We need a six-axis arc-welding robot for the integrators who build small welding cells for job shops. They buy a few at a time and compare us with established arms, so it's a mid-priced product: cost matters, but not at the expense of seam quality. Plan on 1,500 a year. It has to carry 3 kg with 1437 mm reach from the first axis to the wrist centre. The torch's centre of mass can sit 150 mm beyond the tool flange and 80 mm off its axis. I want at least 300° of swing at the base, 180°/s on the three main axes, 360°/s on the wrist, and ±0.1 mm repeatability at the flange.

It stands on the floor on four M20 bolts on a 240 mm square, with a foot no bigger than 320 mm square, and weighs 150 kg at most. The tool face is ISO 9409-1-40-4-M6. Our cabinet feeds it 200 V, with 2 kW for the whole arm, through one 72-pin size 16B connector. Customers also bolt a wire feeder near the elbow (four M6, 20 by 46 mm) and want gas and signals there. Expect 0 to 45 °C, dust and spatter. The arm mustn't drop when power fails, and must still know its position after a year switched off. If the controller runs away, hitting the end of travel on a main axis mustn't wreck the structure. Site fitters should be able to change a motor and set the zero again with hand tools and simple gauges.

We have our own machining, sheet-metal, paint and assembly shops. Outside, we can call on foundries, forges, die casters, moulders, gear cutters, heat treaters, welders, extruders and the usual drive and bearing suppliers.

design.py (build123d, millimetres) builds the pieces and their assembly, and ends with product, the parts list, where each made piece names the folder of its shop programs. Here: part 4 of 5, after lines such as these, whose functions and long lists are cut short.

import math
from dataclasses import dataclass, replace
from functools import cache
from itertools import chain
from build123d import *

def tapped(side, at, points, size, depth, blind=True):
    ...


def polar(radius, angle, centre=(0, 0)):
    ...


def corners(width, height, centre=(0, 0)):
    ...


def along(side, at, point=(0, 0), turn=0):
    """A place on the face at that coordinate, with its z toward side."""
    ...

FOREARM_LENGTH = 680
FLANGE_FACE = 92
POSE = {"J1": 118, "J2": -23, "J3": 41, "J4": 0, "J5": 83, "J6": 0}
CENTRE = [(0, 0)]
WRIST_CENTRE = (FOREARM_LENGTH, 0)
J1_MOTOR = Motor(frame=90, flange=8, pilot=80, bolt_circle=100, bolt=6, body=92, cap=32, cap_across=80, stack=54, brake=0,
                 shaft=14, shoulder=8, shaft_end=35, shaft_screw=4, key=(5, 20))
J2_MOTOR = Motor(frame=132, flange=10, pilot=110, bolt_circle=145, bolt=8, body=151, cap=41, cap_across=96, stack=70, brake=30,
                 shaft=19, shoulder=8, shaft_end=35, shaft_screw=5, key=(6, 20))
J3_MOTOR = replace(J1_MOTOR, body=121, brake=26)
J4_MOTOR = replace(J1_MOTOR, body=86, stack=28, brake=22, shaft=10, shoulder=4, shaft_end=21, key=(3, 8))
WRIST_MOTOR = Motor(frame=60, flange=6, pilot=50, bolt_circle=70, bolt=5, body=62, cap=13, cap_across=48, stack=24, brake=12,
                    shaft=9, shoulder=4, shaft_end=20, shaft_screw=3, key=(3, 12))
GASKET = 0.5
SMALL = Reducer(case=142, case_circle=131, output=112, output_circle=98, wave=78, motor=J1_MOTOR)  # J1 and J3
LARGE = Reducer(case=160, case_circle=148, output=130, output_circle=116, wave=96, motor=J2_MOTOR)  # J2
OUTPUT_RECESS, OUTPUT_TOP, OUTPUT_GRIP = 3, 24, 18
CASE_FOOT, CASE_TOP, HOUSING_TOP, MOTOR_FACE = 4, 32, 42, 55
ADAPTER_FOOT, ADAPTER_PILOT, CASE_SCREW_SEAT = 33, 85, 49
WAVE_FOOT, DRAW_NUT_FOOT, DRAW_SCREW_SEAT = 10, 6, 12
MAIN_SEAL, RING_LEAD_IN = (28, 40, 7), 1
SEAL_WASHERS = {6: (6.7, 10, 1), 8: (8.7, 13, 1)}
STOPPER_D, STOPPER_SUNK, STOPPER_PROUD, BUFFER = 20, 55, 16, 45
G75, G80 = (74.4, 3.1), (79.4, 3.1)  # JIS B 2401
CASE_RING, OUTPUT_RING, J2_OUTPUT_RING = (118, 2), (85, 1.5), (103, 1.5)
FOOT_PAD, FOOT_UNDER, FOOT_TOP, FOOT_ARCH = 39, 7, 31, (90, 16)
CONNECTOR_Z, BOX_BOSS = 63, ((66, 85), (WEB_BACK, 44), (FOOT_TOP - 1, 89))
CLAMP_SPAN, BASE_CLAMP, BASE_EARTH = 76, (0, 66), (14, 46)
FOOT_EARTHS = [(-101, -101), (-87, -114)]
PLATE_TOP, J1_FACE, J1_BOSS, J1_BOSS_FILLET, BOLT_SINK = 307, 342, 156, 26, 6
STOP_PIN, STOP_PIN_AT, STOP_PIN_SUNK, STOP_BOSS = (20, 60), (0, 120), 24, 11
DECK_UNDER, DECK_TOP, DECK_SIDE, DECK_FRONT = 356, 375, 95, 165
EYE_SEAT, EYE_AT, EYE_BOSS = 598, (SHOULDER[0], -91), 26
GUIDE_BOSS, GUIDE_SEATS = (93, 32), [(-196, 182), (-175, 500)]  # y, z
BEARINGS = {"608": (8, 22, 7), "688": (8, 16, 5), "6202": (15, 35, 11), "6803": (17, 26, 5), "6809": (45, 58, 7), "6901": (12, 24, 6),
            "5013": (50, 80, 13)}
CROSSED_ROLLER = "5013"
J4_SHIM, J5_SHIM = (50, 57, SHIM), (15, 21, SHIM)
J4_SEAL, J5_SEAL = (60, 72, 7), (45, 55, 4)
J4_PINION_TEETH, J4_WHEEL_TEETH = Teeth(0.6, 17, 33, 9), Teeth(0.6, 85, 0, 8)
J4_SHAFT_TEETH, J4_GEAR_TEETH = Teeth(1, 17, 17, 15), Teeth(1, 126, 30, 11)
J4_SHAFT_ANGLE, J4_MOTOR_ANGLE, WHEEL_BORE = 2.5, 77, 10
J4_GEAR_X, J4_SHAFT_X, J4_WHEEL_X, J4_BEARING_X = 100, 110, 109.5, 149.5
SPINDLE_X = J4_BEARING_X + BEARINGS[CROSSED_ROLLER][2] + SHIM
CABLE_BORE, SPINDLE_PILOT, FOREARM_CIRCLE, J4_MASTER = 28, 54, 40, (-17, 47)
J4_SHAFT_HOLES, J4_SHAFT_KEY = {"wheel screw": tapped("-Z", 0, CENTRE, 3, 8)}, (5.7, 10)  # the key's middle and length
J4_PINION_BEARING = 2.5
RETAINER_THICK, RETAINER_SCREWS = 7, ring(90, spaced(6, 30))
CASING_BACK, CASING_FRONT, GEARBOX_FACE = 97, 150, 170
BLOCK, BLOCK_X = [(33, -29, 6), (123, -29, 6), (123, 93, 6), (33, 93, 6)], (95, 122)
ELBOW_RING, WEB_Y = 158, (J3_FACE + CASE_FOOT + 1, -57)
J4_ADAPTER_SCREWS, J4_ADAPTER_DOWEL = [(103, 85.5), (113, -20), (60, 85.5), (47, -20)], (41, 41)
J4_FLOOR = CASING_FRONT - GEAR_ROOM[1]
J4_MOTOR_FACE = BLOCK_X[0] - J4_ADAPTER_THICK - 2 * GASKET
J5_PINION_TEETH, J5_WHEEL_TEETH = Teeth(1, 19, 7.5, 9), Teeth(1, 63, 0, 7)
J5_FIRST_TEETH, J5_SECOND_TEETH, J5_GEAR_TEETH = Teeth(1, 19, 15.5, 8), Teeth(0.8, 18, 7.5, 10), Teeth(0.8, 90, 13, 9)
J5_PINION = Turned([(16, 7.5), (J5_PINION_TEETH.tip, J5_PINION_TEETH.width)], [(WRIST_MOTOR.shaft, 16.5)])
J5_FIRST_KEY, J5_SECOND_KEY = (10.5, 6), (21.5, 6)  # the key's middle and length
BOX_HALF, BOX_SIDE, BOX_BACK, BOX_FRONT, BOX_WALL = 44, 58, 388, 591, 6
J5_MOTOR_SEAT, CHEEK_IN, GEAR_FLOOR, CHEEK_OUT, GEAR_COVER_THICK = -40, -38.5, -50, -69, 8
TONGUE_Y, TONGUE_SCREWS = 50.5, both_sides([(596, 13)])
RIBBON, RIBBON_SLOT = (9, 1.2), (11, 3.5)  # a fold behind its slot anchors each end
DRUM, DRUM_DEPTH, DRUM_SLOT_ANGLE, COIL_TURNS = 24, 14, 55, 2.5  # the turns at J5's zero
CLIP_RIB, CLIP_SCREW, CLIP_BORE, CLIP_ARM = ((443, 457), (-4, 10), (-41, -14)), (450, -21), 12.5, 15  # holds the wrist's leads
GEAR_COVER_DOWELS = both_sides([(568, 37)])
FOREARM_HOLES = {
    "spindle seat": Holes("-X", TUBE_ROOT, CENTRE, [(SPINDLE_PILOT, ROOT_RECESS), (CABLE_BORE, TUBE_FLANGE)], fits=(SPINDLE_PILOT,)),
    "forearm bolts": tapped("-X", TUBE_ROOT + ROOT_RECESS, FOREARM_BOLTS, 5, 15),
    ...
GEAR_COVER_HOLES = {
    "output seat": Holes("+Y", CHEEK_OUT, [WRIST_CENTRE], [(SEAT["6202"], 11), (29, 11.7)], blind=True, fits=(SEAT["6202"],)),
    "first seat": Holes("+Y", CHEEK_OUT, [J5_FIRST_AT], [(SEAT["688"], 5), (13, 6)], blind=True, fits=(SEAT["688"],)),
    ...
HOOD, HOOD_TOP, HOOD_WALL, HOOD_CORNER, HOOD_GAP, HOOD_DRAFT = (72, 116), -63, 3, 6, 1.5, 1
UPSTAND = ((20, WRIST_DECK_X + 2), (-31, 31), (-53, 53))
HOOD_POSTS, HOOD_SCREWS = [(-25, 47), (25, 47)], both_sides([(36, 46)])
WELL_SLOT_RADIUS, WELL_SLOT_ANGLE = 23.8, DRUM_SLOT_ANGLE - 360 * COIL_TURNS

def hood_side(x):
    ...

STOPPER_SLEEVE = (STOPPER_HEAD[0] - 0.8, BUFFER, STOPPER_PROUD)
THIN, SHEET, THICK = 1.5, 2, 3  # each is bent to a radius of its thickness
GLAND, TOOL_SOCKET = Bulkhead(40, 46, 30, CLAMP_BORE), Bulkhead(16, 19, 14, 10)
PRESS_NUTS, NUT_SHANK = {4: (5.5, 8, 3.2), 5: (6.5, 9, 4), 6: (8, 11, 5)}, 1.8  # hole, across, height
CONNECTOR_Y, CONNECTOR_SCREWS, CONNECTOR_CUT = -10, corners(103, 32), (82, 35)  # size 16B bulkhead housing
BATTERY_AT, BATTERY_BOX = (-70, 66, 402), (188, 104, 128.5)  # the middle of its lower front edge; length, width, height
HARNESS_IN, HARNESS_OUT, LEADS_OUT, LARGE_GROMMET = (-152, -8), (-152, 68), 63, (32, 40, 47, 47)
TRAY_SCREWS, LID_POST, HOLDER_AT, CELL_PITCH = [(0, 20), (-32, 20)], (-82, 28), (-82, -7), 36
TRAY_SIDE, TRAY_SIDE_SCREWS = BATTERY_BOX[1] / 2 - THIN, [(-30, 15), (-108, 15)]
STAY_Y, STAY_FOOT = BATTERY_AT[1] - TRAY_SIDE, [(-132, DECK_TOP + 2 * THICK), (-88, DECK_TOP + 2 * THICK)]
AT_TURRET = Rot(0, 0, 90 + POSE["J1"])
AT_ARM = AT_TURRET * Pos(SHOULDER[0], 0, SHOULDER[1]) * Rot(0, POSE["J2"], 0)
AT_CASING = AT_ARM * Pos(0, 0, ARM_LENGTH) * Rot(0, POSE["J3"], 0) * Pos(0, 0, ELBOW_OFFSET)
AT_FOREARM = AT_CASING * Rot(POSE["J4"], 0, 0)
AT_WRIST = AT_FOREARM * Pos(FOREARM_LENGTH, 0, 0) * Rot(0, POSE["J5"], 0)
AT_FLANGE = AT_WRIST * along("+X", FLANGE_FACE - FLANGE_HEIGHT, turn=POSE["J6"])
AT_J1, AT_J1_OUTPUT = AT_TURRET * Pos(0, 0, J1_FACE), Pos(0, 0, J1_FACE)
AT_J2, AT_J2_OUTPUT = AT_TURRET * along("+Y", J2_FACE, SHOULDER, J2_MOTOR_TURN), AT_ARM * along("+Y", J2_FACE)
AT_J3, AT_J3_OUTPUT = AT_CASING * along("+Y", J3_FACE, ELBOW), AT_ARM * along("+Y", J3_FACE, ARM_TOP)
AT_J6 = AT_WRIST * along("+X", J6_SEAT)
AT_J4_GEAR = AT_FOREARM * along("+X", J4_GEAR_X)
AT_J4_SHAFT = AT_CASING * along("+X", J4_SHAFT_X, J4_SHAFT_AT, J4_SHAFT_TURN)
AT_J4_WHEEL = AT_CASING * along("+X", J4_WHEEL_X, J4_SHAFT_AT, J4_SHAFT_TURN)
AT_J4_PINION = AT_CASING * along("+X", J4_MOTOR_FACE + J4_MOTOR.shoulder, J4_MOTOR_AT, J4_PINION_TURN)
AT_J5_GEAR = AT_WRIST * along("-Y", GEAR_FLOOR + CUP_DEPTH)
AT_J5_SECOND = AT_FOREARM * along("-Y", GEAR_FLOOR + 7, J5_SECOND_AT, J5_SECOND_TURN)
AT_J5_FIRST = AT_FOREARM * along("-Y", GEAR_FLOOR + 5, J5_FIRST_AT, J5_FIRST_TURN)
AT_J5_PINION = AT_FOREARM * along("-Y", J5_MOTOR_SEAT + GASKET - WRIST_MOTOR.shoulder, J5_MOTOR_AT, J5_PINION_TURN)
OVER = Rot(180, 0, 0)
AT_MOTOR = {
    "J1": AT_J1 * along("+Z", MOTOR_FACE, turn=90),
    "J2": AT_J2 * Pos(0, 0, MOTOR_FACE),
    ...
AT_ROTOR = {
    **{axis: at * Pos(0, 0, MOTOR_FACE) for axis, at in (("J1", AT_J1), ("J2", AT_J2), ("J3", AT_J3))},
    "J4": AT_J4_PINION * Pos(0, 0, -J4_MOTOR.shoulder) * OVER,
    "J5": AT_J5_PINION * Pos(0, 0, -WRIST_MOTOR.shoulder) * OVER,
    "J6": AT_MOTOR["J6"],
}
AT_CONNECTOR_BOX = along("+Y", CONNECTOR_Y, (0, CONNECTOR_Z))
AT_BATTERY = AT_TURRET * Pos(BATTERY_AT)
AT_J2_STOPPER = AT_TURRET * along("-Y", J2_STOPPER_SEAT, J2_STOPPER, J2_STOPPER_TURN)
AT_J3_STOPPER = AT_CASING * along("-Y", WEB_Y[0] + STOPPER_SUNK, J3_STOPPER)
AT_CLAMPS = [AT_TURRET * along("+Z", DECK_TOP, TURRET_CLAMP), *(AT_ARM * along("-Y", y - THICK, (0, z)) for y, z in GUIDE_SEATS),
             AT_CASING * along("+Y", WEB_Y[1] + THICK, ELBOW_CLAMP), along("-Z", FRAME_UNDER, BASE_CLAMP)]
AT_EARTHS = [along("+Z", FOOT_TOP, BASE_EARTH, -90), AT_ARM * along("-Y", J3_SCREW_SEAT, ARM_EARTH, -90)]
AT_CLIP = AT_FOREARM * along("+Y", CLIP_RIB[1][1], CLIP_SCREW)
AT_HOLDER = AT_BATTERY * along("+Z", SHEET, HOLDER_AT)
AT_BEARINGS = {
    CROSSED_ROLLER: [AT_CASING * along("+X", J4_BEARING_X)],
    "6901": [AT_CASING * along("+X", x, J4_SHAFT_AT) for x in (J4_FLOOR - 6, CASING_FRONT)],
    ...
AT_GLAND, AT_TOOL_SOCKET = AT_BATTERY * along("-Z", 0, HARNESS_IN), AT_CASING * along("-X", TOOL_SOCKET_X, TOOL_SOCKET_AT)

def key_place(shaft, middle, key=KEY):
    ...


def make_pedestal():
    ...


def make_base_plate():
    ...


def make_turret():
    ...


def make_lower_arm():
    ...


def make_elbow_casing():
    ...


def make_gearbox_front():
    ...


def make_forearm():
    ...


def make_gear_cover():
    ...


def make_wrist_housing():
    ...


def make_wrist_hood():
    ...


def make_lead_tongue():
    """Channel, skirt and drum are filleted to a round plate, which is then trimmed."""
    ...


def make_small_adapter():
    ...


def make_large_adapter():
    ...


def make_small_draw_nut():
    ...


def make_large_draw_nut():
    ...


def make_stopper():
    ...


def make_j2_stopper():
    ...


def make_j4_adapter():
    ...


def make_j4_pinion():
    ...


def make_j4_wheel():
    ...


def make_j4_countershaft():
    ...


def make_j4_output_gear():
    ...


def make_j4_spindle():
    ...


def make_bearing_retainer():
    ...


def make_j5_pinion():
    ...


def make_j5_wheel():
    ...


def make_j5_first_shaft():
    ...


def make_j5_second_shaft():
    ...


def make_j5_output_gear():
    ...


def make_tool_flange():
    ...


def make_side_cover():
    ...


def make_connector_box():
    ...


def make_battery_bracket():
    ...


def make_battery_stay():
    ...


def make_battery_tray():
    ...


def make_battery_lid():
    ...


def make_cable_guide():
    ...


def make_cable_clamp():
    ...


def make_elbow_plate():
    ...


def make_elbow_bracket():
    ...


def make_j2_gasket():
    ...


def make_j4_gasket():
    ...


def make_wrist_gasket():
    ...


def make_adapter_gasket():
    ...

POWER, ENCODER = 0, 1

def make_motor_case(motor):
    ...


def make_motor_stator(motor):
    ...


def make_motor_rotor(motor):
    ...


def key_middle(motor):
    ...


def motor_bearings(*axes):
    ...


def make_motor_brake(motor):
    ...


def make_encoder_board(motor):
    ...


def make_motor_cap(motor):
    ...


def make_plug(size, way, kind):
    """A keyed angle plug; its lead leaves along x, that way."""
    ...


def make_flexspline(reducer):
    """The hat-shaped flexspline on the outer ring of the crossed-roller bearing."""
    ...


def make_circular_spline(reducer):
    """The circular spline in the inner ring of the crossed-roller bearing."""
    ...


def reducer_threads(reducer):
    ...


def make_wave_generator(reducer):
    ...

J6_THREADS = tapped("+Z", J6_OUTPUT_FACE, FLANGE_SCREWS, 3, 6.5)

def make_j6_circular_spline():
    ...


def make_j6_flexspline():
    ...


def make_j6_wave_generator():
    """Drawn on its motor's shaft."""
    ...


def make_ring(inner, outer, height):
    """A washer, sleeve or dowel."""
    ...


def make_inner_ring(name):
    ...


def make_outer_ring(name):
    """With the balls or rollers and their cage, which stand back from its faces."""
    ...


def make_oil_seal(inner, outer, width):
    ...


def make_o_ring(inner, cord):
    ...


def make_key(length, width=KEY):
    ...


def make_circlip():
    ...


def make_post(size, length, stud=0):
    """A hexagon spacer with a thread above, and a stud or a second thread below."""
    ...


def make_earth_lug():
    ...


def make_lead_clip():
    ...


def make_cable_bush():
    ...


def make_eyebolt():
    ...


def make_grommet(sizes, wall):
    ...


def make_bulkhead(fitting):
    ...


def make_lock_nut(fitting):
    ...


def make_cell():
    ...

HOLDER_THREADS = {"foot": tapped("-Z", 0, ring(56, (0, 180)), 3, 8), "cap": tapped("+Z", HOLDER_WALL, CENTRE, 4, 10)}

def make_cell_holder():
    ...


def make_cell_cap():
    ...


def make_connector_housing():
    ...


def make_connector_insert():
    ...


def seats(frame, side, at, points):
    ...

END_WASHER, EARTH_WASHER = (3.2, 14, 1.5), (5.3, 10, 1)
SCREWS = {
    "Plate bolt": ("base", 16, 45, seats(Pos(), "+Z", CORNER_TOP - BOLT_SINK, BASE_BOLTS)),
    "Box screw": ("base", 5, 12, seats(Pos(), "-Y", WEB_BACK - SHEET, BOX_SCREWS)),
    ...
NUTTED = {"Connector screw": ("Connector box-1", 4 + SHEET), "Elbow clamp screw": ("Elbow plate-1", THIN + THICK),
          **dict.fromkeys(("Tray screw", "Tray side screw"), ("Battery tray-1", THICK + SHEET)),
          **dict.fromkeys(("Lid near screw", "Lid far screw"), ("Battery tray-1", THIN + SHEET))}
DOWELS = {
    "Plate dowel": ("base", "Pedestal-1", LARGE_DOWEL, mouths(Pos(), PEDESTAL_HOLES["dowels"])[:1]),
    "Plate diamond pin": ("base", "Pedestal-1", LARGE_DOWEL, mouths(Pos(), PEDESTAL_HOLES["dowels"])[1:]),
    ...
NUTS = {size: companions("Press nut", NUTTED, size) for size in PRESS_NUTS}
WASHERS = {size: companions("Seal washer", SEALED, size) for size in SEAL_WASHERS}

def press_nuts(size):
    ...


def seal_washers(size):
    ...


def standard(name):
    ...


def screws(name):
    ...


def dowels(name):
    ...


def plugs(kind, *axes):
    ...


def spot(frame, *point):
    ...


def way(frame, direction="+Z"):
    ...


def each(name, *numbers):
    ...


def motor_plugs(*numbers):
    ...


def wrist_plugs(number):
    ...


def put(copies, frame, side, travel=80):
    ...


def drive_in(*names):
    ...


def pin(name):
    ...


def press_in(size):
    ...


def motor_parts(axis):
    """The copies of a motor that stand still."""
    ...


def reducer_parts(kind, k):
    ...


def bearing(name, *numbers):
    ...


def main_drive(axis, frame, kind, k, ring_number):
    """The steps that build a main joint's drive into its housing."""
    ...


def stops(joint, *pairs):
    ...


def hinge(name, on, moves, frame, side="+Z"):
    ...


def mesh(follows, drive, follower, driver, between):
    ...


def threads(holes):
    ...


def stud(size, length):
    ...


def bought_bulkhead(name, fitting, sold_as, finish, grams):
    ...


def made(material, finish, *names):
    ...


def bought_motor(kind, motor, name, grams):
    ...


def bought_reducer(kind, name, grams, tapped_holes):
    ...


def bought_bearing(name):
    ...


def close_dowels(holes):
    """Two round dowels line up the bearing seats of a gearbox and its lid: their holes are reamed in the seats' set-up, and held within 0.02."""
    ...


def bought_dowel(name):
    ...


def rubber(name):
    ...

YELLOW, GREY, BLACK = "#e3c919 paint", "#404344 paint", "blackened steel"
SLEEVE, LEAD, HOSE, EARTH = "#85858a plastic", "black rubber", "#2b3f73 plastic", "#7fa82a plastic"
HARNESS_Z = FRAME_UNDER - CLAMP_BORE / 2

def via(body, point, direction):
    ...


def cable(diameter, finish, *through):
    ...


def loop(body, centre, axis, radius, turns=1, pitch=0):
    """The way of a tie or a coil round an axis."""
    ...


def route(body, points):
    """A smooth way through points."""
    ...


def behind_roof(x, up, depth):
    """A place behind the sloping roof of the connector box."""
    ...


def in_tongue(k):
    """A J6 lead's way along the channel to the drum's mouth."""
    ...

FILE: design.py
def clock_spring(k):
    """Down the drum, out by its slot, round and round, and through the well's floor: 300 of ribbon, in 2.1 to 2.9 turns over the range of J5."""
    sweep, layer, y, steps = 360 * COIL_TURNS + POSE["J5"], (k - 0.5) * (RIBBON[1] + 0.05), TONGUE_Y - DRUM_DEPTH / 2, 33
    inner, packed = DRUM / 2 + RIBBON[1] + 0.2, 2 * (RIBBON[1] + 0.05) * sweep / 360

    def place(radius, angle, height, heading, fall=0):
        (x, z), (dx, dz) = polar(radius, angle, WRIST_CENTRE), polar(1, angle + heading)
        return via("forearm", (x, height, z), (dx, -fall, dz))

    coil = [place(inner + layer + packed * t + (WELL_SLOT_RADIUS - inner - packed) * t**5, DRUM_SLOT_ANGLE - sweep * t, y, -90)
            for t in (n / steps for n in range(1, steps))]
    x, z = polar(WELL_SLOT_RADIUS + layer, WELL_SLOT_ANGLE)
    return [in_tongue(k)[-1], via("forearm", (FOREARM_LENGTH, TONGUE_Y, -layer), (0.3, -1, 0.3)),
            place(DRUM / 2, DRUM_SLOT_ANGLE + 5 * layer, y, 0), *coil,
            *(via("wrist", (x, hood_side(x) - depth, z), "-Y") for depth in (0, 2 * HOOD_WALL))]


if __name__ == "__main__":
    assembly = Compound(children=[
        Pos() * make_pedestal(),  # Pedestal-1
        Pos() * make_base_plate(),  # Base plate-1
        along("+Z", PLATE_TOP + STOP_BOSS - STOP_PIN_SUNK, STOP_PIN_AT) * make_ring(0, *STOP_PIN),  # Stop pin-1
        *[at * make_ring(*EARTH_WASHER) for at in seats(Pos(), "+Z", FOOT_TOP, FOOT_EARTHS)],  # Earth washer
        AT_CONNECTOR_BOX * make_connector_box(),  # Connector box-1
        AT_CONNECTOR_BOX * OVER * make_connector_housing(),  # Connector housing-1
        AT_CONNECTOR_BOX * OVER * make_connector_insert(),  # Connector insert-1
        AT_TURRET * make_turret(),  # Turret-1
        AT_TURRET * along("+Z", EYE_SEAT, EYE_AT) * make_eyebolt(),  # Eyebolt-1
        AT_TURRET * along("-Y", DECK_SIDE + THICK) * make_battery_bracket(),  # Battery bracket-1
        AT_BATTERY * make_battery_tray(),  # Battery tray-1
        AT_TURRET * along("-Y", STAY_Y) * make_battery_stay(),  # Battery stay-1
        AT_BATTERY * Pos(0, 0, BATTERY_BOX[2] - THIN) * make_battery_lid(),  # Battery lid-1
        AT_BATTERY * along("+Z", SHEET, LID_POST) * make_post(5, 125),  # Lid post-1
        AT_HOLDER * make_cell_holder(),  # Cell holder-1
        AT_HOLDER * make_cell_cap(),  # Cell cap-1
        *[at * make_cell() for at in seats(AT_BATTERY, "+Z", SHEET + 3, corners(CELL_PITCH, CELL_PITCH, HOLDER_AT))],  # Cell
        AT_GLAND * make_bulkhead(GLAND),  # Harness gland-1
        AT_GLAND * OVER * Pos(0, 0, SHEET) * make_lock_nut(GLAND),  # Harness gland nut-1
        AT_BATTERY * along("-X", 0, (0, LEADS_OUT)) * make_grommet(LARGE_GROMMET, SHEET),  # Large grommet-1
        AT_BATTERY * along("+Y", -TRAY_SIDE, HARNESS_OUT) * make_grommet(LARGE_GROMMET, SHEET),  # Large grommet-2
        *[at * make_earth_lug() for at in AT_EARTHS],  # Earth lug
        AT_ARM * make_lower_arm(),  # Lower arm-1
        AT_ARM * along("-Y", GUIDE_SEATS[0][0], (0, GUIDE_SEATS[0][1])) * make_cable_guide(),  # Cable guide-1
        *[at * make_cable_clamp() for at in AT_CLAMPS],  # Cable clamp
        AT_J2_STOPPER * make_j2_stopper(),  # J2 stopper-1
        AT_J3_STOPPER * make_stopper(),  # Stopper-1
        AT_J3_STOPPER * Pos(0, 0, STOPPER_SUNK) * make_ring(*STOPPER_SLEEVE),  # Stopper sleeve-1
        *[at * make_flexspline(SMALL) for at in (AT_J1, AT_J3)],  # Small flexspline
        *[at * make_circular_spline(SMALL) for at in (AT_J1_OUTPUT, AT_J3_OUTPUT)],  # Small circular spline
        *[at * make_wave_generator(SMALL) for at in (AT_J1, AT_J3)],  # Small wave generator
        *[at * Pos(0, 0, CASE_TOP - 0.4 * CASE_RING[1]) * make_o_ring(*CASE_RING) for at in (AT_J1, AT_J3)],  # Case ring
        *[at * Pos(0, 0, 0.4 * OUTPUT_RING[1] - OUTPUT_RECESS) * make_o_ring(*OUTPUT_RING) for at in (AT_J1, AT_J3)],  # Small output ring
        *[at * Pos(0, 0, ADAPTER_FOOT) * make_small_adapter() for at in (AT_J1, AT_J3)],  # Small adapter
        *[at * Pos(0, 0, DRAW_NUT_FOOT) * make_small_draw_nut() for at in (AT_J1, AT_J3)],  # Small draw nut
        AT_J2 * make_flexspline(LARGE),  # Large flexspline-1
        AT_J2_OUTPUT * make_circular_spline(LARGE),  # Large circular spline-1
        AT_J2 * make_wave_generator(LARGE),  # Large wave generator-1
        AT_J2 * Pos(0, 0, 0.4 * J2_OUTPUT_RING[1] - OUTPUT_RECESS) * make_o_ring(*J2_OUTPUT_RING),  # Large output ring-1
        AT_J2 * Pos(0, 0, ADAPTER_FOOT) * make_large_adapter(),  # Large adapter-1
        AT_J2 * Pos(0, 0, DRAW_NUT_FOOT) * make_large_draw_nut(),  # Large draw nut-1

        AT_MOTOR["J2"] * Pos(0, 0, -GASKET) * make_j2_gasket(),  # J2 gasket-1
        *[at * Pos(0, 0, ADAPTER_FOOT) * make_oil_seal(*MAIN_SEAL) for at in (AT_J1, AT_J2, AT_J3)],  # Motor oil seal
        *[at * Pos(0, 0, ADAPTER_FOOT + 4.45) * make_o_ring(*G80) for at in (AT_J1, AT_J2, AT_J3)],  # G80 ring
        *[at * Pos(0, 0, MOTOR_FACE - 5.1) * make_o_ring(*G75) for at in (AT_J1, AT_J3)],  # G75 ring
        AT_CASING * make_elbow_casing(),  # Elbow casing-1
        AT_CASING * make_gearbox_front(),  # Gearbox front-1
        *dowels("Front dowel"),  # Front dowel
        *dowels("Front diamond pin"),  # Front diamond pin
        AT_CASING * along("-Y", WEB_Y[1] + THICK) * make_elbow_plate(),  # Elbow plate-1
        AT_TOOL_SOCKET * make_bulkhead(TOOL_SOCKET),  # Tool socket-1
        AT_TOOL_SOCKET * OVER * Pos(0, 0, THICK) * make_lock_nut(TOOL_SOCKET),  # Tool socket nut-1
        AT_CASING * along("+X", GEARBOX_FACE) * make_elbow_bracket(),  # Elbow bracket-1
        AT_CASING * along("-X", BLOCK_X[0] + 8, J4_ADAPTER_DOWEL) * make_ring(0, 5, 16),  # Adapter dowel-1
        AT_CASING * along("+X", J4_BEARING_X - RETAINER_THICK) * make_bearing_retainer(),  # Bearing retainer-1
        AT_CASING * along("-X", J4_FLOOR - 1) * make_oil_seal(*J4_SEAL),  # J4 oil seal-1
        AT_CASING * along("+X", GEARBOX_FACE - J4_SEAL[2]) * make_oil_seal(*J4_SEAL),  # J4 oil seal-2
        AT_CASING * along("+X", BLOCK_X[0] - GASKET) * make_adapter_gasket(),  # Adapter gasket-1
        AT_CASING * along("+X", J4_MOTOR_FACE + GASKET) * make_j4_adapter(),  # J4 adapter-1
        AT_MOTOR["J4"] * Pos(0, 0, -GASKET) * make_j4_gasket(),  # J4 gasket-1
        AT_J4_PINION * make_j4_pinion(),  # J4 pinion-1
        AT_J4_PINION * Pos(0, 0, J4_PINION_BEARING + 5.05) * make_circlip(),  # Circlip-1
        AT_ROTOR["J4"] * key_place(J4_MOTOR.shaft, key_middle(J4_MOTOR)) * make_key(J4_MOTOR.key[1]),  # J4 key-1
        AT_J4_SHAFT * key_place(WHEEL_BORE, J4_SHAFT_KEY[0]) * make_key(J4_SHAFT_KEY[1]),  # Countershaft key-1
        AT_J4_SHAFT * make_j4_countershaft(),  # J4 countershaft-1
        AT_J4_WHEEL * make_j4_wheel(),  # J4 wheel-1
        AT_J4_WHEEL * OVER * make_ring(*END_WASHER),  # End washer-1
        AT_J4_GEAR * make_j4_output_gear(),  # J4 output gear-1
        AT_FOREARM * along("+X", SPINDLE_X) * make_j4_spindle(),  # J4 spindle-1
        AT_FOREARM * along("-X", SPINDLE_X) * make_ring(*J4_SHIM),  # J4 shim-1
        AT_BEARINGS["6202"][0] * OVER * make_ring(*J5_SHIM),  # J5 shim-1
        AT_J4_GEAR * OVER * make_cable_bush(),  # Cable bush-1
        AT_CLIP * make_lead_clip(),  # Lead clip-1
        AT_FOREARM * along("+Y", TONGUE_Y) * make_lead_tongue(),  # Lead tongue-1
        AT_FOREARM * make_forearm(),  # Forearm-1
        AT_FOREARM * make_gear_cover(),  # Gear cover-1
        *[at * make_ring(0, 4, 14) for at in seats(AT_FOREARM, "-Y", CHEEK_OUT + 6, GEAR_COVER_DOWELS)],  # Cover dowel
        AT_FOREARM * along("+Y", BOX_SIDE) * make_side_cover(),  # Side cover-1
        AT_FOREARM * along("+Y", CHEEK_IN - J5_SEAL[2], WRIST_CENTRE) * make_oil_seal(*J5_SEAL),  # J5 oil seal-1
        AT_J5_PINION * make_j5_pinion(),  # J5 pinion-1
        AT_J5_PINION * Pos(0, 0, J5_PINION.inside[0][1]) * make_ring(*END_WASHER),  # End washer-2
        AT_J5_FIRST * make_j5_first_shaft(),  # J5 first shaft-1
        AT_J5_FIRST * Pos(0, 0, 7) * make_j5_wheel(),  # J5 wheel-1
        AT_J5_FIRST * key_place(WHEEL_BORE, J5_FIRST_KEY[0]) * make_key(6),  # Wheel key-1
        AT_J5_SECOND * make_j5_second_shaft(),  # J5 second shaft-1
        AT_J5_SECOND * Pos(0, 0, 18) * make_j5_wheel(),  # J5 wheel-2
        AT_J5_SECOND * key_place(WHEEL_BORE, J5_SECOND_KEY[0]) * make_key(6),  # Wheel key-2
        AT_J5_GEAR * make_j5_output_gear(),  # J5 output gear-1
        *[AT_MOTOR[axis] * Pos(0, 0, -GASKET) * make_wrist_gasket() for axis in ("J5", "J6")],  # Wrist gasket
        *[AT_ROTOR[axis] * key_place(WRIST_MOTOR.shaft, key_middle(WRIST_MOTOR)) * make_key(12) for axis in ("J5", "J6")],  # Wrist key
        AT_WRIST * make_wrist_housing(),  # Wrist housing-1
        AT_WRIST * make_wrist_hood(),  # Wrist hood-1
        *[at * make_post(4, 80, 6) for at in seats(AT_WRIST, "-X", UPSTAND[0][0], HOOD_POSTS)],  # Hood post
        AT_J6 * make_j6_circular_spline(),  # J6 circular spline-1
        AT_J6 * make_j6_flexspline(),  # J6 flexspline-1
        AT_ROTOR["J6"] * make_j6_wave_generator(),  # J6 wave generator-1
        AT_FLANGE * make_tool_flange(),  # Tool flange-1
        AT_MOTOR["J1"] * make_motor_case(J1_MOTOR),  # J1 motor case-1
        AT_MOTOR["J1"] * make_motor_stator(J1_MOTOR),  # J1 stator-1
        AT_MOTOR["J1"] * make_encoder_board(J1_MOTOR),  # J1 encoder board-1
        AT_MOTOR["J1"] * make_motor_cap(J1_MOTOR),  # J1 motor cap-1
        AT_ROTOR["J1"] * make_motor_rotor(J1_MOTOR),  # J1 rotor-1
        *motor_bearings("J1"),  # J1 motor bearing
        AT_MOTOR["J2"] * make_motor_case(J2_MOTOR),  # J2 motor case-1
        AT_MOTOR["J2"] * make_motor_stator(J2_MOTOR),  # J2 stator-1
        AT_MOTOR["J2"] * make_motor_brake(J2_MOTOR),  # J2 brake-1
        AT_MOTOR["J2"] * make_encoder_board(J2_MOTOR),  # J2 encoder board-1
        AT_MOTOR["J2"] * make_motor_cap(J2_MOTOR),  # J2 motor cap-1
        AT_ROTOR["J2"] * make_motor_rotor(J2_MOTOR),  # J2 rotor-1
        *motor_bearings("J2"),  # J2 motor bearing
        AT_MOTOR["J3"] * make_motor_case(J3_MOTOR),  # J3 motor case-1
        AT_MOTOR["J3"] * make_motor_stator(J3_MOTOR),  # J3 stator-1
        AT_MOTOR["J3"] * make_motor_brake(J3_MOTOR),  # J3 brake-1
        AT_MOTOR["J3"] * make_encoder_board(J3_MOTOR),  # J3 encoder board-1
        AT_MOTOR["J3"] * make_motor_cap(J3_MOTOR),  # J3 motor cap-1
        AT_ROTOR["J3"] * make_motor_rotor(J3_MOTOR),  # J3 rotor-1
        *motor_bearings("J3"),  # J3 motor bearing
        AT_MOTOR["J4"] * make_motor_case(J4_MOTOR),  # J4 motor case-1
        AT_MOTOR["J4"] * make_motor_stator(J4_MOTOR),  # J4 stator-1
        AT_MOTOR["J4"] * make_motor_brake(J4_MOTOR),  # J4 brake-1
        AT_MOTOR["J4"] * make_encoder_board(J4_MOTOR),  # J4 encoder board-1
        AT_MOTOR["J4"] * make_motor_cap(J4_MOTOR),  # J4 motor cap-1
        AT_ROTOR["J4"] * make_motor_rotor(J4_MOTOR),  # J4 rotor-1
        *motor_bearings("J4"),  # J4 motor bearing
        *[AT_MOTOR[axis] * make_motor_case(WRIST_MOTOR) for axis in ("J5", "J6")],  # Wrist motor case
        *[AT_MOTOR[axis] * make_motor_stator(WRIST_MOTOR) for axis in ("J5", "J6")],  # Wrist stator
        *[AT_MOTOR[axis] * make_motor_brake(WRIST_MOTOR) for axis in ("J5", "J6")],  # Wrist brake
        *[AT_MOTOR[axis] * make_encoder_board(WRIST_MOTOR) for axis in ("J5", "J6")],  # Wrist encoder board
        *[AT_MOTOR[axis] * make_motor_cap(WRIST_MOTOR) for axis in ("J5", "J6")],  # Wrist motor cap
        *[AT_ROTOR[axis] * make_motor_rotor(WRIST_MOTOR) for axis in ("J5", "J6")],  # Wrist rotor
        *motor_bearings("J5", "J6"),  # Wrist motor bearing
        *[at * make_plug(20, 1, POWER) for at in plugs(POWER, "J1", "J2", "J3", "J4")],  # Motor plug
        *[at * make_plug(20, 1, ENCODER) for at in plugs(ENCODER, "J1", "J2", "J3", "J4")],  # Encoder plug
        *[at * make_plug(10, -1, POWER) for at in plugs(POWER, "J5", "J6")],  # Wrist plug
        *[at * make_plug(10, -1, ENCODER) for at in plugs(ENCODER, "J5", "J6")],  # Wrist encoder plug
        *[at * make_inner_ring(CROSSED_ROLLER) for at in AT_BEARINGS[CROSSED_ROLLER]],  # Bearing 5013 inner
        *[at * make_outer_ring(CROSSED_ROLLER) for at in AT_BEARINGS[CROSSED_ROLLER]],  # Bearing 5013 outer
        *[at * make_inner_ring("6901") for at in AT_BEARINGS["6901"]],  # Bearing 6901 inner
        *[at * make_outer_ring("6901") for at in AT_BEARINGS["6901"]],  # Bearing 6901 outer
        *[at * make_inner_ring("6803") for at in AT_BEARINGS["6803"]],  # Bearing 6803 inner
        *[at * make_outer_ring("6803") for at in AT_BEARINGS["6803"]],  # Bearing 6803 outer
        *[at * make_inner_ring("6809") for at in AT_BEARINGS["6809"]],  # Bearing 6809 inner
        *[at * make_outer_ring("6809") for at in AT_BEARINGS["6809"]],  # Bearing 6809 outer
        *[at * make_inner_ring("6202") for at in AT_BEARINGS["6202"]],  # Bearing 6202 inner
        *[at * make_outer_ring("6202") for at in AT_BEARINGS["6202"]],  # Bearing 6202 outer
        *[at * make_inner_ring("608") for at in AT_BEARINGS["608"]],  # Bearing 608 inner
        *[at * make_outer_ring("608") for at in AT_BEARINGS["608"]],  # Bearing 608 outer
        *[at * make_inner_ring("688") for at in AT_BEARINGS["688"]],  # Bearing 688 inner
        *[at * make_outer_ring("688") for at in AT_BEARINGS["688"]],  # Bearing 688 outer
        *screws("Plate bolt"),  # Plate bolt
        *screws("Box screw"),  # Box screw
        *screws("Connector screw"),  # Connector screw
        *screws("J1 output screw"),  # J1 output screw
        *screws("J1 case screw"),  # J1 case screw
        *screws("J1 motor screw"),  # J1 motor screw
        *screws("J1 draw screw"),  # J1 draw screw
        *screws("J2 case screw"),  # J2 case screw
        *screws("J2 motor screw"),  # J2 motor screw
        *screws("J2 draw screw"),  # J2 draw screw
        *screws("J2 stopper screw"),  # J2 stopper screw
        *screws("Turret clamp screw"),  # Turret clamp screw
        *screws("Bracket screw"),  # Bracket screw
        *screws("Tray screw"),  # Tray screw
        *screws("Holder screw"),  # Holder screw
        *screws("Lid top screw"),  # Lid top screw
        *screws("Lid near screw"),  # Lid near screw
        *screws("Lid far screw"),  # Lid far screw
        *screws("J2 output screw"),  # J2 output screw
        *screws("J3 output screw"),  # J3 output screw
        *screws("Guide screw"),  # Guide screw
        *screws("J3 case screw"),  # J3 case screw
        *screws("J3 motor screw"),  # J3 motor screw
        *screws("J3 draw screw"),  # J3 draw screw
        *screws("J3 stopper screw"),  # J3 stopper screw
        *screws("Elbow plate screw"),  # Elbow plate screw
        *screws("Elbow clamp screw"),  # Elbow clamp screw
        *screws("Front screw"),  # Front screw
        *screws("Retainer screw"),  # Retainer screw
        *screws("J4 grease plug"),  # J4 grease plug
        *screws("J4 adapter screw"),  # J4 adapter screw
        *screws("J4 motor screw"),  # J4 motor screw
        *screws("J4 pinion screw"),  # J4 pinion screw
        *screws("J4 wheel screw"),  # J4 wheel screw
        *screws("Forearm bolt"),  # Forearm bolt
        *screws("J5 motor screw"),  # J5 motor screw
        *screws("J5 pinion screw"),  # J5 pinion screw
        *screws("Gear cover screw"),  # Gear cover screw
        *screws("Side cover screw"),  # Side cover screw
        *screws("Trunnion screw"),  # Trunnion screw
        *screws("J6 motor screw"),  # J6 motor screw
        *screws("J6 case screw"),  # J6 case screw
        *screws("J6 draw screw"),  # J6 draw screw
        *screws("Hood top screw"),  # Hood top screw
        *screws("Hood side screw"),  # Hood side screw
        *screws("Blanking screw"),  # Blanking screw
        *screws("Flange screw"),  # Flange screw
        *screws("J1 access plug"),  # J1 access plug
        *screws("J2 access plug"),  # J2 access plug
        *screws("J3 access plug"),  # J3 access plug
        *screws("J4 outlet plug"),  # J4 outlet plug
        *screws("J5 grease plug"),  # J5 grease plug
        *screws("Base clamp screw"),  # Base clamp screw
        *screws("Base earth screw"),  # Base earth screw
        *screws("Arm earth screw"),  # Arm earth screw
        *screws("Tray side screw"),  # Tray side screw
        *screws("Stay screw"),  # Stay screw
        *screws("Cell cap screw"),  # Cell cap screw
        *screws("Lid post screw"),  # Lid post screw
        *screws("Clip screw"),  # Clip screw
        *screws("J1 inlet plug"),  # J1 inlet plug
        *screws("Arm inlet plug"),  # Arm inlet plug
        *screws("Foot earth screw"),  # Foot earth screw
        *screws("Elbow bracket screw"),  # Elbow bracket screw
        *screws("Tongue screw"),  # Tongue screw
        *dowels("Plate dowel"),  # Plate dowel
        *dowels("Plate diamond pin"),  # Plate diamond pin
        *dowels("J1 output dowel"),  # J1 output dowel
        *dowels("J1 case dowel"),  # J1 case dowel
        *dowels("J2 case dowel"),  # J2 case dowel
        *dowels("Stopper dowel"),  # Stopper dowel
        *dowels("J2 output dowel"),  # J2 output dowel
        *dowels("J3 output dowel"),  # J3 output dowel
        *dowels("J3 case dowel"),  # J3 case dowel
        *dowels("Spindle dowel"),  # Spindle dowel
        *dowels("Trunnion dowel"),  # Trunnion dowel
        *dowels("J6 case dowel"),  # J6 case dowel
        *dowels("Flange dowel"),  # Flange dowel
        *press_nuts(4),  # Press nut M4
        *press_nuts(5),  # Press nut M5
        *press_nuts(6),  # Press nut M6
        *seal_washers(6),  # Seal washer M6
        *seal_washers(8),  # Seal washer M8
    ])

    # bearing, copy: the shaft's body, the housing's body and piece
    SEATED = {
        (CROSSED_ROLLER, 1): ("forearm", "elbow", "Gearbox front-1"),
        ("6901", 1): ("J4 countershaft", "elbow", "Elbow casing-1"),
        ("6901", 2): ("J4 countershaft", "elbow", "Gearbox front-1"),
        ("6803", 1): ("J4 rotor", "elbow", "J4 adapter-1"),
        ("6809", 1): ("wrist", "forearm", "Forearm-1"),
        ("6202", 1): ("wrist", "forearm", "Gear cover-1"),
        ("688", 1): ("J5 first shaft", "forearm", "Forearm-1"),
        ("688", 2): ("J5 first shaft", "forearm", "Gear cover-1"),
        ("608", 1): ("J5 second shaft", "forearm", "Forearm-1"),
        ("608", 2): ("J5 second shaft", "forearm", "Gear cover-1"),
    }
    bodies = {
        "base": ["Pedestal-1", "Base plate-1", "Connector box-1", "Connector housing-1", "Connector insert-1", "Small circular spline-1",
                 "Small output ring-1", "Cable clamp-5", "Earth lug-1", "Stop pin-1", *each("Earth washer", 1, 2)],
        "turret": ["Turret-1", "Eyebolt-1", "Battery bracket-1", "Battery tray-1", "Battery lid-1", "Lid post-1", "Cell holder-1",
                   *each("Cell", 1, 2, 3, 4), *each("Large grommet", 1, 2), "Cable clamp-1", "J2 stopper-1",
                   "Small flexspline-1", "Case ring-1", "Small adapter-1", "Large flexspline-1", "Large adapter-1", "J2 gasket-1",
                   *each("Motor oil seal", 1, 2), *each("G80 ring", 1, 2), "G75 ring-1", *motor_parts("J1"), *motor_parts("J2"),
                   *motor_plugs(1, 2), "Battery stay-1", "Cell cap-1", "Harness gland-1", "Harness gland nut-1"],
        "lower arm": ["Lower arm-1", "Cable guide-1", *each("Cable clamp", 2, 3), "Large circular spline-1", "Large output ring-1",
                      "Small circular spline-2", "Small output ring-2", "Earth lug-2"],
        "elbow": ["Elbow casing-1", "Gearbox front-1", "Elbow plate-1", "Cable clamp-4", "Stopper-1",
                  "Stopper sleeve-1", "Small flexspline-2", "Case ring-2", "Small adapter-2", "Motor oil seal-3", "G80 ring-3", "G75 ring-2",
                  "Bearing retainer-1", *each("J4 oil seal", 1, 2), "Adapter gasket-1", "J4 adapter-1", "J4 gasket-1", *motor_parts("J3"),
                  *motor_parts("J4"), *motor_plugs(3, 4), "Adapter dowel-1", "Elbow bracket-1",
                  "Tool socket-1", "Tool socket nut-1"],
        "forearm": ["Forearm-1", "J4 output gear-1", "J4 spindle-1", "Gear cover-1", *each("Cover dowel", 1, 2), "Side cover-1",
                    "J5 oil seal-1", "Wrist gasket-1", *motor_parts("J5"), *wrist_plugs(1), "Cable bush-1", "Lead clip-1",
                    "Lead tongue-1", "J4 shim-1"],
        "wrist": ["Wrist housing-1", "J5 output gear-1", "Wrist hood-1", *each("Hood post", 1, 2), "J6 circular spline-1",
                  "Wrist gasket-2", *motor_parts("J6"), *wrist_plugs(2), "J5 shim-1"],
        "flange": ["Tool flange-1", "J6 flexspline-1"],
        "J1 rotor": ["J1 rotor-1", "Small wave generator-1", "Small draw nut-1"],
        "J2 rotor": ["J2 rotor-1", "Large wave generator-1", "Large draw nut-1"],
        "J3 rotor": ["J3 rotor-1", "Small wave generator-2", "Small draw nut-2"],
        "J4 rotor": ["J4 rotor-1", "J4 pinion-1", "J4 key-1", "Circlip-1"],
        "J4 countershaft": ["J4 countershaft-1", "J4 wheel-1", "Countershaft key-1", "End washer-1"],
        "J5 rotor": ["Wrist rotor-1", "J5 pinion-1", "Wrist key-1", "End washer-2"],
        "J5 first shaft": ["J5 first shaft-1", "J5 wheel-1", "Wheel key-1"],
        "J5 second shaft": ["J5 second shaft-1", "J5 wheel-2", "Wheel key-2"],
        "J6 rotor": ["Wrist rotor-2", "J6 wave generator-1", "Wrist key-2"],
    }
    for name, (body, *_) in (SCREWS | DOWELS).items():
        bodies[body] += each(name)
    for copy, screw, _ in chain(*NUTS.values(), *WASHERS.values()):
        bodies[SCREWS[screw][0]].append(copy)
    bearing_fits = []
    for (name, k), (shaft_body, housing_body, housing) in SEATED.items():
        inner, outer = bearing(name, k)
        bodies[shaft_body].append(inner)
        bodies[housing_body].append(outer)
        bearing_fits.append([outer, housing, "press"])

    turret_steps = [
        {"put": ["Turret-1"]}, *main_drive("J1", AT_J1, "Small", 1, 1), put("Eyebolt-1", AT_TURRET, "+Z"),
        {"group": "base plate", "steps": [{"put": ["Base plate-1"]}, put("Stop pin-1", Pos(), "+Z"), pin("J1 output dowel")]},
        put("@base plate", Pos(), "-Z"), *drive_in("J1 output screw", "J1 access plug", "J1 inlet plug"),
    ]
    battery_steps = [
        {"put": ["Battery tray-1"]}, *press_in(5), put("Battery bracket-1", AT_BATTERY, "+X"), *drive_in("Tray screw"),
        put("Battery stay-1", AT_BATTERY, "-Y"), *drive_in("Tray side screw"), put("Harness gland-1", AT_GLAND, "+Z", 20),
        put("Harness gland nut-1", AT_GLAND, "-Z", 140), put("Large grommet-1", AT_BATTERY, "+X", 20), put("Large grommet-2", AT_BATTERY, "-Y", 20),
        put(["Cell holder-1", "Lid post-1"], AT_BATTERY, "+Z", 140), *drive_in("Holder screw", "Lid post screw"),
    ]
    connector_steps = [{"put": ["Connector box-1"]}, *press_in(4), put(["Connector housing-1", "Connector insert-1"], Pos(), "-Y"),
                       *drive_in("Connector screw")]
    front_steps = [
        {"put": ["Gearbox front-1"]}, put("J4 oil seal-2", AT_CASING, "-X"), put(bearing(CROSSED_ROLLER, 1), AT_CASING, "-X"),
        put(bearing("6901", 2), AT_CASING, "-X"), put("Bearing retainer-1", AT_CASING, "-X"), *drive_in("Retainer screw"),
        put("J4 output gear-1", AT_CASING, "-X"), put("J4 shim-1", AT_CASING, "+X"),
        {"group": "spindle", "steps": [{"put": ["J4 spindle-1"]}, pin("Spindle dowel")]}, put("@spindle", AT_CASING, "+X"),
    ]
    # The countershaft's front end stands on the press's table while its wheel goes on
    countershaft_steps = [
        put(bearing("6901", 1), AT_CASING, "+X"), put("J4 countershaft-1", AT_CASING, "+X"),
        {"put": ["Countershaft key-1"], "path": [[length * v for v in way(AT_J4_SHAFT, side)] for side, length in (("+X", 3), ("-Z", 40))]},
        put("J4 wheel-1", AT_CASING, "-X"), put("End washer-1", AT_CASING, "-X"), *drive_in("J4 wheel screw"),
    ]
    j4_motor_steps = [
        {"put": [*motor_parts("J4"), "J4 rotor-1"]}, put("J4 key-1", AT_ROTOR["J4"], "+X"), put("J4 pinion-1", AT_CASING, "+X"),
        *drive_in("J4 pinion screw"), put("J4 gasket-1", AT_CASING, "+X"),
        {"group": "J4 adapter", "steps": [{"put": ["J4 adapter-1"]}, put(bearing("6803", 1), AT_CASING, "+X")]},
        put("@J4 adapter", AT_CASING, "+X"), *drive_in("J4 motor screw"), put("Circlip-1", AT_CASING, "+X"),
    ]
    elbow_plate_steps = [{"put": ["Elbow plate-1"]}, *press_in(6), put("Tool socket-1", AT_TOOL_SOCKET, "+Z", 20),
                         put("Tool socket nut-1", AT_TOOL_SOCKET, "-Z", 20)]
    elbow_steps = [
        {"put": ["Elbow casing-1"]}, {"group": "elbow plate", "steps": elbow_plate_steps},
        put("@elbow plate", AT_CASING, "+Y", 200), *drive_in("Elbow plate screw"), put("Cable clamp-4", AT_CASING, "+Y", 200),
        *drive_in("Elbow clamp screw"), *main_drive("J3", AT_J3, "Small", 2, 3),
        put("Stopper-1", AT_CASING, "-Y"), *drive_in("J3 stopper screw"), put("Stopper sleeve-1", AT_CASING, "-Y"),
        put("J4 oil seal-1", AT_CASING, "+X"), *countershaft_steps, pin("Front dowel"), pin("Front diamond pin"),
        {"group": "gearbox front", "steps": front_steps}, put("@gearbox front", AT_CASING, "+X"), put("Elbow bracket-1", AT_CASING, "+X"),
        *drive_in("Front screw", "Elbow bracket screw", "J4 grease plug"), put("Adapter dowel-1", AT_CASING, "-X"),
        put("Adapter gasket-1", AT_CASING, "-X"),
        {"group": "J4 motor", "steps": j4_motor_steps}, put("@J4 motor", AT_CASING, "-X"), *drive_in("J4 adapter screw", "J4 outlet plug"),
    ]
    j5_motor_steps = [
        {"put": [*motor_parts("J5"), "Wrist rotor-1"]}, put("Wrist key-1", AT_ROTOR["J5"], "+X"), put("J5 pinion-1", AT_FOREARM, "-Y"),
        put("End washer-2", AT_FOREARM, "-Y"), *drive_in("J5 pinion screw"), put("Wrist gasket-1", AT_FOREARM, "-Y"),
        put(wrist_plugs(1), AT_MOTOR["J5"], "+X"),
    ]
    wrist_steps = [
        {"put": ["Wrist housing-1"]}, pin("Trunnion dowel"), pin("J6 case dowel"), put(reducer_parts("J6", 1), AT_WRIST, "+X"),
        *drive_in("J6 case screw", "Blanking screw"),
        {"group": "J6 motor", "steps": [{"put": [*motor_parts("J6"), "Wrist rotor-2"]}, put("Wrist key-2", AT_ROTOR["J6"], "+X"),
                                        put("Wrist gasket-2", AT_WRIST, "+X")]},
        put("@J6 motor", AT_WRIST, "-X"), *drive_in("J6 motor screw", "J6 draw screw"),
        {"group": "tool flange", "steps": [{"put": ["Tool flange-1"]}, pin("Flange dowel")]},
        put("@tool flange", AT_WRIST, "+X"), *drive_in("Flange screw"), put(each("Hood post", 1, 2), AT_WRIST, "-X", 110),
    ]
    cluster_steps = [
        {"group": name, "steps": [{"put": [f"J5 {name}-1"]}, put(f"Wheel key-{k}", frame, "+X"), put(f"J5 wheel-{k}", frame, side)]}
        for k, name, frame, side in ((1, "first shaft", AT_J5_FIRST, "-Z"), (2, "second shaft", AT_J5_SECOND, "+Z"))
    ]
    spare_hose = loop("base", (68, -32, 56), "+X", 19, 2, 5)[:-1]

    product = {
        "name": "Six-axis arc-welding robot, 3 kg, 1437 mm",
        "yearly": 1500,
        "pieces": {
            **made("cast iron", GREY, "Pedestal", "Base plate"),
            **made("cast iron", YELLOW, "Turret"),
            # Solution treated and aged to T6 before they are machined
            **made("aluminium A356", YELLOW, "Lower arm", "Elbow casing", "Gearbox front", "Forearm", "Gear cover", "Wrist housing"),
            **made("PBT-GF30 V0", YELLOW, "Wrist hood"),
            **made("PBT-GF30 V0", "black plastic", "Lead tongue"),
            **made("aluminium 6061-T6", "#1c1c1e paint", "Small adapter", "Large adapter"),
            **made("aluminium 6061-T6", "aluminium", "J4 adapter"),
            **made("steel C45", BLACK, "Small draw nut", "Large draw nut", "Bearing retainer", "Tool flange"),
            **made("mild steel S235", BLACK, "Stopper", "J2 stopper"),
            **made("steel C45", "steel", "J4 spindle"),
            **made("case-hardening steel 16MnCr5", "steel", "J4 pinion", "J4 wheel", "J4 countershaft", "J4 output gear", "J5 pinion",
                   "J5 wheel", "J5 first shaft", "J5 second shaft", "J5 output gear"),
            **made("aluminium 6061-T6", YELLOW, "Side cover"),
            **made("steel DC01", GREY, "Connector box"),
            **made("steel DC01", YELLOW, "Battery bracket", "Battery stay", "Battery tray", "Battery lid", "Cable guide", "Elbow plate",
                   "Elbow bracket"),
            **made("steel DC01", "zinc steel", "Cable clamp"),
            # Soft metal under a film of liquid gasket: it keeps the screws' preload, and leads the motors' heat into the links
            **made("aluminium 1050-H14", "aluminium", "J2 gasket", "J4 gasket", "Adapter gasket", "Wrist gasket"),
            **bought_motor("J1", J1_MOTOR, "AC servo motor 90 mm, 200 V 750 W, 3.5 N m, 4000 rpm, absolute encoder", 3400),
            **bought_motor("J2", J2_MOTOR, "AC servo motor 130 mm, 200 V 1200 W, 7 N m, 4000 rpm, 90 V brake, absolute encoder", 9000),
            **bought_motor("J3", J3_MOTOR, "AC servo motor 90 mm, 200 V 750 W, 3.5 N m, 4000 rpm, 90 V brake, absolute encoder", 4300),
            **bought_motor("J4", J4_MOTOR, "AC servo motor 90 mm, 200 V 300 W, 1 N m, 5000 rpm, 90 V brake, absolute encoder, shaft seal", 3000),
            **bought_motor("Wrist", WRIST_MOTOR, "AC servo motor 60 mm, 200 V 130 W, 0.4 N m, 6000 rpm, 90 V brake, absolute encoder, shaft seal",
                           950),
            # Standard gear sets; the two large ones come in housings made to the robot maker's order. J1's bearing is tilted by 355 N m
            # at full reach, against 580 allowed in running. J2's peak torque there makes it 890, which would still give 25,000 h if it never
            # let up; a crash into J2's stopper makes it 2200, of a static 3600.
            **bought_reducer("Small", "strain wave reducer, size 32, ratio 100, hat type with crossed-roller bearing", (950, 750, 350),
                             reducer_threads(SMALL)),
            **bought_reducer("Large", "strain wave reducer, size 40, ratio 100, hat type with crossed-roller bearing", (1400, 1050, 600),
                             reducer_threads(LARGE)),
            **bought_reducer("J6", "strain wave reducer, size 14, ratio 50, flat cup type with crossed-roller bearing", (110, 190, 60),
                             (J6_THREADS, None)),
            **{f"Bearing {name} {ring_}": bought_bearing(name) for name in BEARINGS for ring_ in ("inner", "outer")},
            **{name: bought_dowel(name) for name in DOWELS},
            **{name: {"bought": f"{standard(name)} M{size}x{length}", "finish": BLACK} for name, (_, size, length, _) in SCREWS.items()},
            "Foot earth screw": {"bought": "ISO4762 M5x8", "finish": "zinc steel"},
            "Earth washer": {"bought": "ISO7089 M5", "finish": "zinc steel"},
            **{name: rubber("ORING {}x{}".format(*sizes)) for name, sizes in (("G75 ring", G75), ("G80 ring", G80), ("Case ring", CASE_RING),
                                                                              ("Small output ring", OUTPUT_RING),
                                                                              ("Large output ring", J2_OUTPUT_RING))},
            **{name: rubber("oil seal NBR {}x{}x{}".format(*sizes)) for name, sizes in (("Motor oil seal", MAIN_SEAL), ("J4 oil seal", J4_SEAL),
                                                                                        ("J5 oil seal", J5_SEAL))},
            "Stopper sleeve": rubber("buffer sleeve NBR {}x{}x{}".format(*STOPPER_SLEEVE)),
            "Large grommet": rubber("split grommet {} for a hole of {}".format(*LARGE_GROMMET)),
            **bought_bulkhead("Harness gland", GLAND, "split cable gland M40x1.5, clamps 22 to 32", "black plastic", 50),
            **bought_bulkhead("Tool socket", TOOL_SOCKET, "keyed panel socket, 8 pins, 30 V 2 A, for a hole of 16", "zinc steel", 25),
            "Stop pin": {"bought": "ISO2338 {}x{}".format(*STOP_PIN)},
            "Adapter dowel": {"bought": "ISO2338 5x16"},
            "Cover dowel": {"bought": "ISO2338 4x14"},
            "J4 key": {"bought": "parallel key DIN 6885 A 3x3x8", "finish": "steel"},
            "Countershaft key": {"bought": "parallel key DIN 6885 A 3x3x10", "finish": "steel"},
            "Wheel key": {"bought": "parallel key DIN 6885 A 3x3x6", "finish": "steel"},
            "Wrist key": {"bought": "parallel key DIN 6885 A 3x3x12", "finish": "steel"},
            "End washer": {"bought": "shaft end washer {}x{}x{}".format(*END_WASHER), "finish": BLACK},
            "Circlip": {"bought": "circlip DIN 471 17x1", "finish": BLACK, "flexible": True},
            **{f"Press nut M{size}": {"bought": f"press-in nut M{size} for a hole of {hole}, knurled", "finish": "zinc steel",
                                      "threads": threads(tapped("-Z", 0, CENTRE, size, NUT_SHANK + height))}
               for size, (hole, _, height) in PRESS_NUTS.items()},
            **{f"Seal washer M{size}": {"bought": "bonded washer {}x{}x{}".format(*sizes), "finish": BLACK} for size, sizes in SEAL_WASHERS.items()},
            **{name: {"bought": "shim ring {}x{}x{}".format(*sizes), "finish": "steel"} for name, sizes in (("J4 shim", J4_SHIM), ("J5 shim", J5_SHIM))},
            "Earth lug": {"bought": "toothed ring terminal 6.4 for 2.5 mm2", "finish": "zinc steel", "grams": 2},
            "Lead clip": {"bought": f"P-clip {CLIP_BORE}, 10 wide", "material": "PA6", "finish": "black plastic"},
            "Cable bush": rubber(f"cable bush {CABLE_BORE - 6} for a bore of {CABLE_BORE}"),
            "Eyebolt": {"bought": "eyebolt DIN 580 M10, 230 kg", "finish": "zinc steel", "grams": 110, "threads": stud(10, 17)},
            "Lid post": {"bought": "hexagon spacer M5 x 125", "finish": "zinc steel",
                         "threads": threads(tapped("-Z", 0, CENTRE, 5, 10)) + threads(tapped("+Z", 125, CENTRE, 5, 10))},
            "Hood post": {"bought": "hexagon spacer M4 x 80", "finish": "zinc steel", "threads": stud(4, 6) + threads(tapped("+Z", 80, CENTRE, 4, 10))},
            "Cell holder": {"bought": "battery case for 4 D cells, 6 V, with leads and 0.5 A fuse", "material": "PP", "finish": "black plastic",
                            "grams": 80, "threads": [thread for holes in HOLDER_THREADS.values() for thread in threads(holes)]},
            "Cell cap": {"bought": "contact cap of the battery case", "material": "PP", "finish": "black plastic", "grams": 20},
            "Cell": {"bought": "alkaline D cell LR20 1.5 V", "finish": "#b8862f paint", "grams": 140},
            "Connector housing": {"bought": "heavy-duty connector, size 16B, 72 pins, 250 V 10 A", "finish": "#8d949b paint", "grams": 170},
            "Connector insert": {"bought": "heavy-duty connector, size 16B, 72 pins, 250 V 10 A", "finish": "#77736a plastic", "grams": 110},
            "Motor plug": {"bought": "keyed angle plug, 250 V 20 A", "finish": "black plastic", "grams": 30},
            "Wrist plug": {"bought": "keyed angle plug, 250 V 5 A", "finish": "black plastic", "grams": 5},
            "Encoder plug": {"bought": "keyed angle plug for signals, shielded, 30 V 2 A", "finish": "black plastic", "grams": 30},
            "Wrist encoder plug": {"bought": "keyed angle plug for signals, shielded, 30 V 1 A", "finish": "black plastic", "grams": 5},
        },
        "bodies": bodies,

        "joins": [
            # Liquid gasket closes the faces of J2 reducer, gearbox front, J4 spindle, trunnion, gear cover and tool flange; it is left out
            *bearing_fits,
            ["Cable bush-1", "J4 output gear-1", "press"],
            # The nuts' knurls, the oil seals' rubber and the round dowels (m6) are oversize, and drawn at their nominal sizes
            *([copy, NUTTED[screw][0], "press"] for copy, screw, _ in chain(*NUTS.values())),
            *([f"Motor oil seal-{k}", adapter, "press"] for k, adapter in enumerate(("Small adapter-1", "Large adapter-1", "Small adapter-2"), 1)),
            ["J4 oil seal-1", "Elbow casing-1", "press"], ["J4 oil seal-2", "Gearbox front-1", "press"], ["J5 oil seal-1", "Forearm-1", "press"],
            ["J4 wheel-1", "J4 countershaft-1", "press"], ["J5 wheel-1", "J5 first shaft-1", "press"], ["J5 wheel-2", "J5 second shaft-1", "press"],
            ["Stopper sleeve-1", "Stopper-1", "press"], ["Stop pin-1", "Base plate-1", "press"],
            ["Adapter dowel-1", "Elbow casing-1", "press"],
            *([dowel, "Forearm-1", "press"] for dowel in each("Cover dowel", 1, 2)),
            *([dowel, piece, "press"] for name, (_, piece, *_) in DOWELS.items() for dowel in each(name)),
            # The plugs are pushed on and locked by their coupling rings
            *([plug, f"J{k} motor case-1", "press"] for k in (1, 2, 3, 4) for plug in motor_plugs(k)),
            *([plug, f"Wrist motor case-{k}", "press"] for k in (1, 2) for plug in wrist_plugs(k)),
        ],
        "tolerances": {"Forearm": close_dowels(FOREARM_HOLES["dowels"]), "Gear cover": close_dowels(GEAR_COVER_HOLES["dowels"])},
        # The controller keeps each range, and bars the poses of J2 and J3 in which the forearm would meet turret or pedestal.
        "joints": [
            hinge("J1", "base", "turret", AT_J1),
            hinge("J2", "turret", "lower arm", AT_J2),
            hinge("J3", "lower arm", "elbow", AT_J3),
            hinge("J4", "elbow", "forearm", AT_CASING * along("+X", CASING_FRONT)),
            hinge("J5", "forearm", "wrist", AT_WRIST * along("+Y", GEAR_FLOOR)),
            hinge("J6", "wrist", "flange", AT_FLANGE),
            hinge("J1 rotor", "turret", "J1 rotor", AT_ROTOR["J1"]),
            hinge("J2 rotor", "turret", "J2 rotor", AT_ROTOR["J2"]),
            hinge("J3 rotor", "elbow", "J3 rotor", AT_ROTOR["J3"]),
            hinge("J4 countershaft", "elbow", "J4 countershaft", AT_J4_SHAFT),
            hinge("J4 rotor", "elbow", "J4 rotor", AT_J4_PINION),
            hinge("J5 second shaft", "forearm", "J5 second shaft", AT_J5_SECOND, "-Z"),
            hinge("J5 first shaft", "forearm", "J5 first shaft", AT_J5_FIRST, "-Z"),
            hinge("J5 rotor", "forearm", "J5 rotor", AT_ROTOR["J5"]),
            hinge("J6 rotor", "wrist", "J6 rotor", AT_ROTOR["J6"], "-Z"),
        ],
        "stops": [
            *stops("J1", ["Turret-1", "Stop pin-1"], ["Turret-1", "Stop pin-1"]),
            *stops("J2", ["Lower arm-1", "J2 stopper-1"], ["Lower arm-1", "J2 stopper-1"]),
            *stops("J3", ["Stopper sleeve-1", "Lower arm-1"], ["Stopper sleeve-1", "Lower arm-1"]),
        ],
        "couples": [
            {"follows": "J1 rotor", "drive": "J1", "ratio": -101, "between": ["Small wave generator-1", "Small flexspline-1"], "unit": True},
            {"follows": "J2 rotor", "drive": "J2", "ratio": 101, "between": ["Large wave generator-1", "Large circular spline-1"], "unit": True},
            {"follows": "J3 rotor", "drive": "J3", "ratio": -101, "between": ["Small wave generator-2", "Small flexspline-2"], "unit": True},
            mesh("J4 countershaft", "J4", J4_SHAFT_TEETH, J4_GEAR_TEETH, ["J4 countershaft-1", "J4 output gear-1"]),
            mesh("J4 rotor", "J4 countershaft", J4_PINION_TEETH, J4_WHEEL_TEETH, ["J4 pinion-1", "J4 wheel-1"]),
            mesh("J5 second shaft", "J5", J5_SECOND_TEETH, J5_GEAR_TEETH, ["J5 second shaft-1", "J5 output gear-1"]),
            mesh("J5 first shaft", "J5 second shaft", J5_FIRST_TEETH, J5_WHEEL_TEETH, ["J5 first shaft-1", "J5 wheel-2"]),
            mesh("J5 rotor", "J5 first shaft", J5_PINION_TEETH, J5_WHEEL_TEETH, ["J5 pinion-1", "J5 wheel-1"]),
            {"follows": "J6 rotor", "drive": "J6", "ratio": -50, "between": ["J6 wave generator-1", "J6 flexspline-1"], "unit": True},
        ],
        "drives": [
            {"joint": "J1", "by": ["J1 stator-1", "J1 rotor-1"], "rated": 178, "peak": 433, "speed": 225, "brake": False},
            {"joint": "J2", "by": ["J2 stator-1", "J2 rotor-1"], "rated": 345, "peak": 738, "speed": 215, "brake": True},
            {"joint": "J3", "by": ["J3 stator-1", "J3 rotor-1"], "rated": 178, "peak": 433, "speed": 225, "brake": True},
            {"joint": "J4", "by": ["J4 stator-1", "J4 rotor-1"], "rated": 34, "peak": 70, "speed": 425, "brake": True},
            {"joint": "J5", "by": ["Wrist stator-1", "Wrist rotor-1"], "rated": 18, "peak": 40, "speed": 425, "brake": True},
            {"joint": "J6", "by": ["Wrist stator-2", "Wrist rotor-2"], "rated": 3.7, "peak": 12, "speed": 625, "brake": True},
        ],
        "tools": [{"on": "Tool flange-1", "at": spot(AT_WRIST, FLANGE_FACE, 0, 0), "payload_kg": 3}],
        # Rails. The first four come from the control cabinet through the 72-pin connector:
        #   motor power    six-axis amplifier, 200 V three-phase with earth; peaks: J1 15 A, J2 20 A, J3 15 A (two pins a phase,
        #                  1.5 mm2), J4 8 A (0.75 mm2), J5 and J6 4 A (0.34 mm2)
        #   brakes         the amplifier's brake output, 90 V DC, 1.2 A in all, for J2 to J6; they close when it drops
        #   encoders       the amplifier's feedback inputs, 5 V DC, 1.8 A in all, one shielded serial pair an axis
        #   tool line      the cabinet's I/O, 24 V DC, 2 A, 8 cores to the socket at the elbow, for wire feeder, gas valve and torch sensor
        #   encoder backup four D cells in the battery box, 6 V, under 1 mA, fused at 0.5 A
        #   earth          the connector's earth contact; lugs on pedestal and lower arm, the other links by their motors' frames
        # The harness runs from the connector to the battery box, and on past shoulder and lower arm to the elbow. Each motor has one
        # lead for U, V, W, earth and both brake poles (amplifier channel 1 to 6), and one for 5 V, 0 V, 6 V and the serial pair (feedback
        # input 1 to 6). Those of J1 and J2 branch in the battery box, the others at the elbow; J5 and J6 pass the hollow J4 gear.
        # The harness is a loose bundle in a sleeve of silicone-coated glass fibre: its thickest lead, 14 across, sets its bends. Thin sleeves
        # of the same stuff go on over the leads to the motors, and are drawn as one with them. Breaker and fuses are in the cabinet.
        # The stop buttons are on cabinet and pendant: their two channels drop the amplifier's contactors and the brake rail. Break contacts
        # then short each motor through the amplifier's dynamic-brake resistors, as they do when the mains fail. That stops J1, which no
        # weight turns and which has no holding brake, within about 50 degrees from full speed and reach. No fan.
        # The harness is made up on a bench and drawn in from the base, plugs first; the split gland and grommets close round it afterwards.
        "cables": [
            *(cable(14, LEAD, via("base", (1.6 * x, CONNECTOR_Y - 2, CONNECTOR_Z), "+Y"), *route("base", [behind_roof(x, up, 8.2) for up in (4, 110)]),
                    via("base", (0.8 * x, 102, 214), "+Z"), via("base", (x / 2, BASE_CLAMP[1] - 2, HARNESS_Z + 0.9 * abs(x) - 8), "-Y"))
              for x in (-14, 0, 14)),
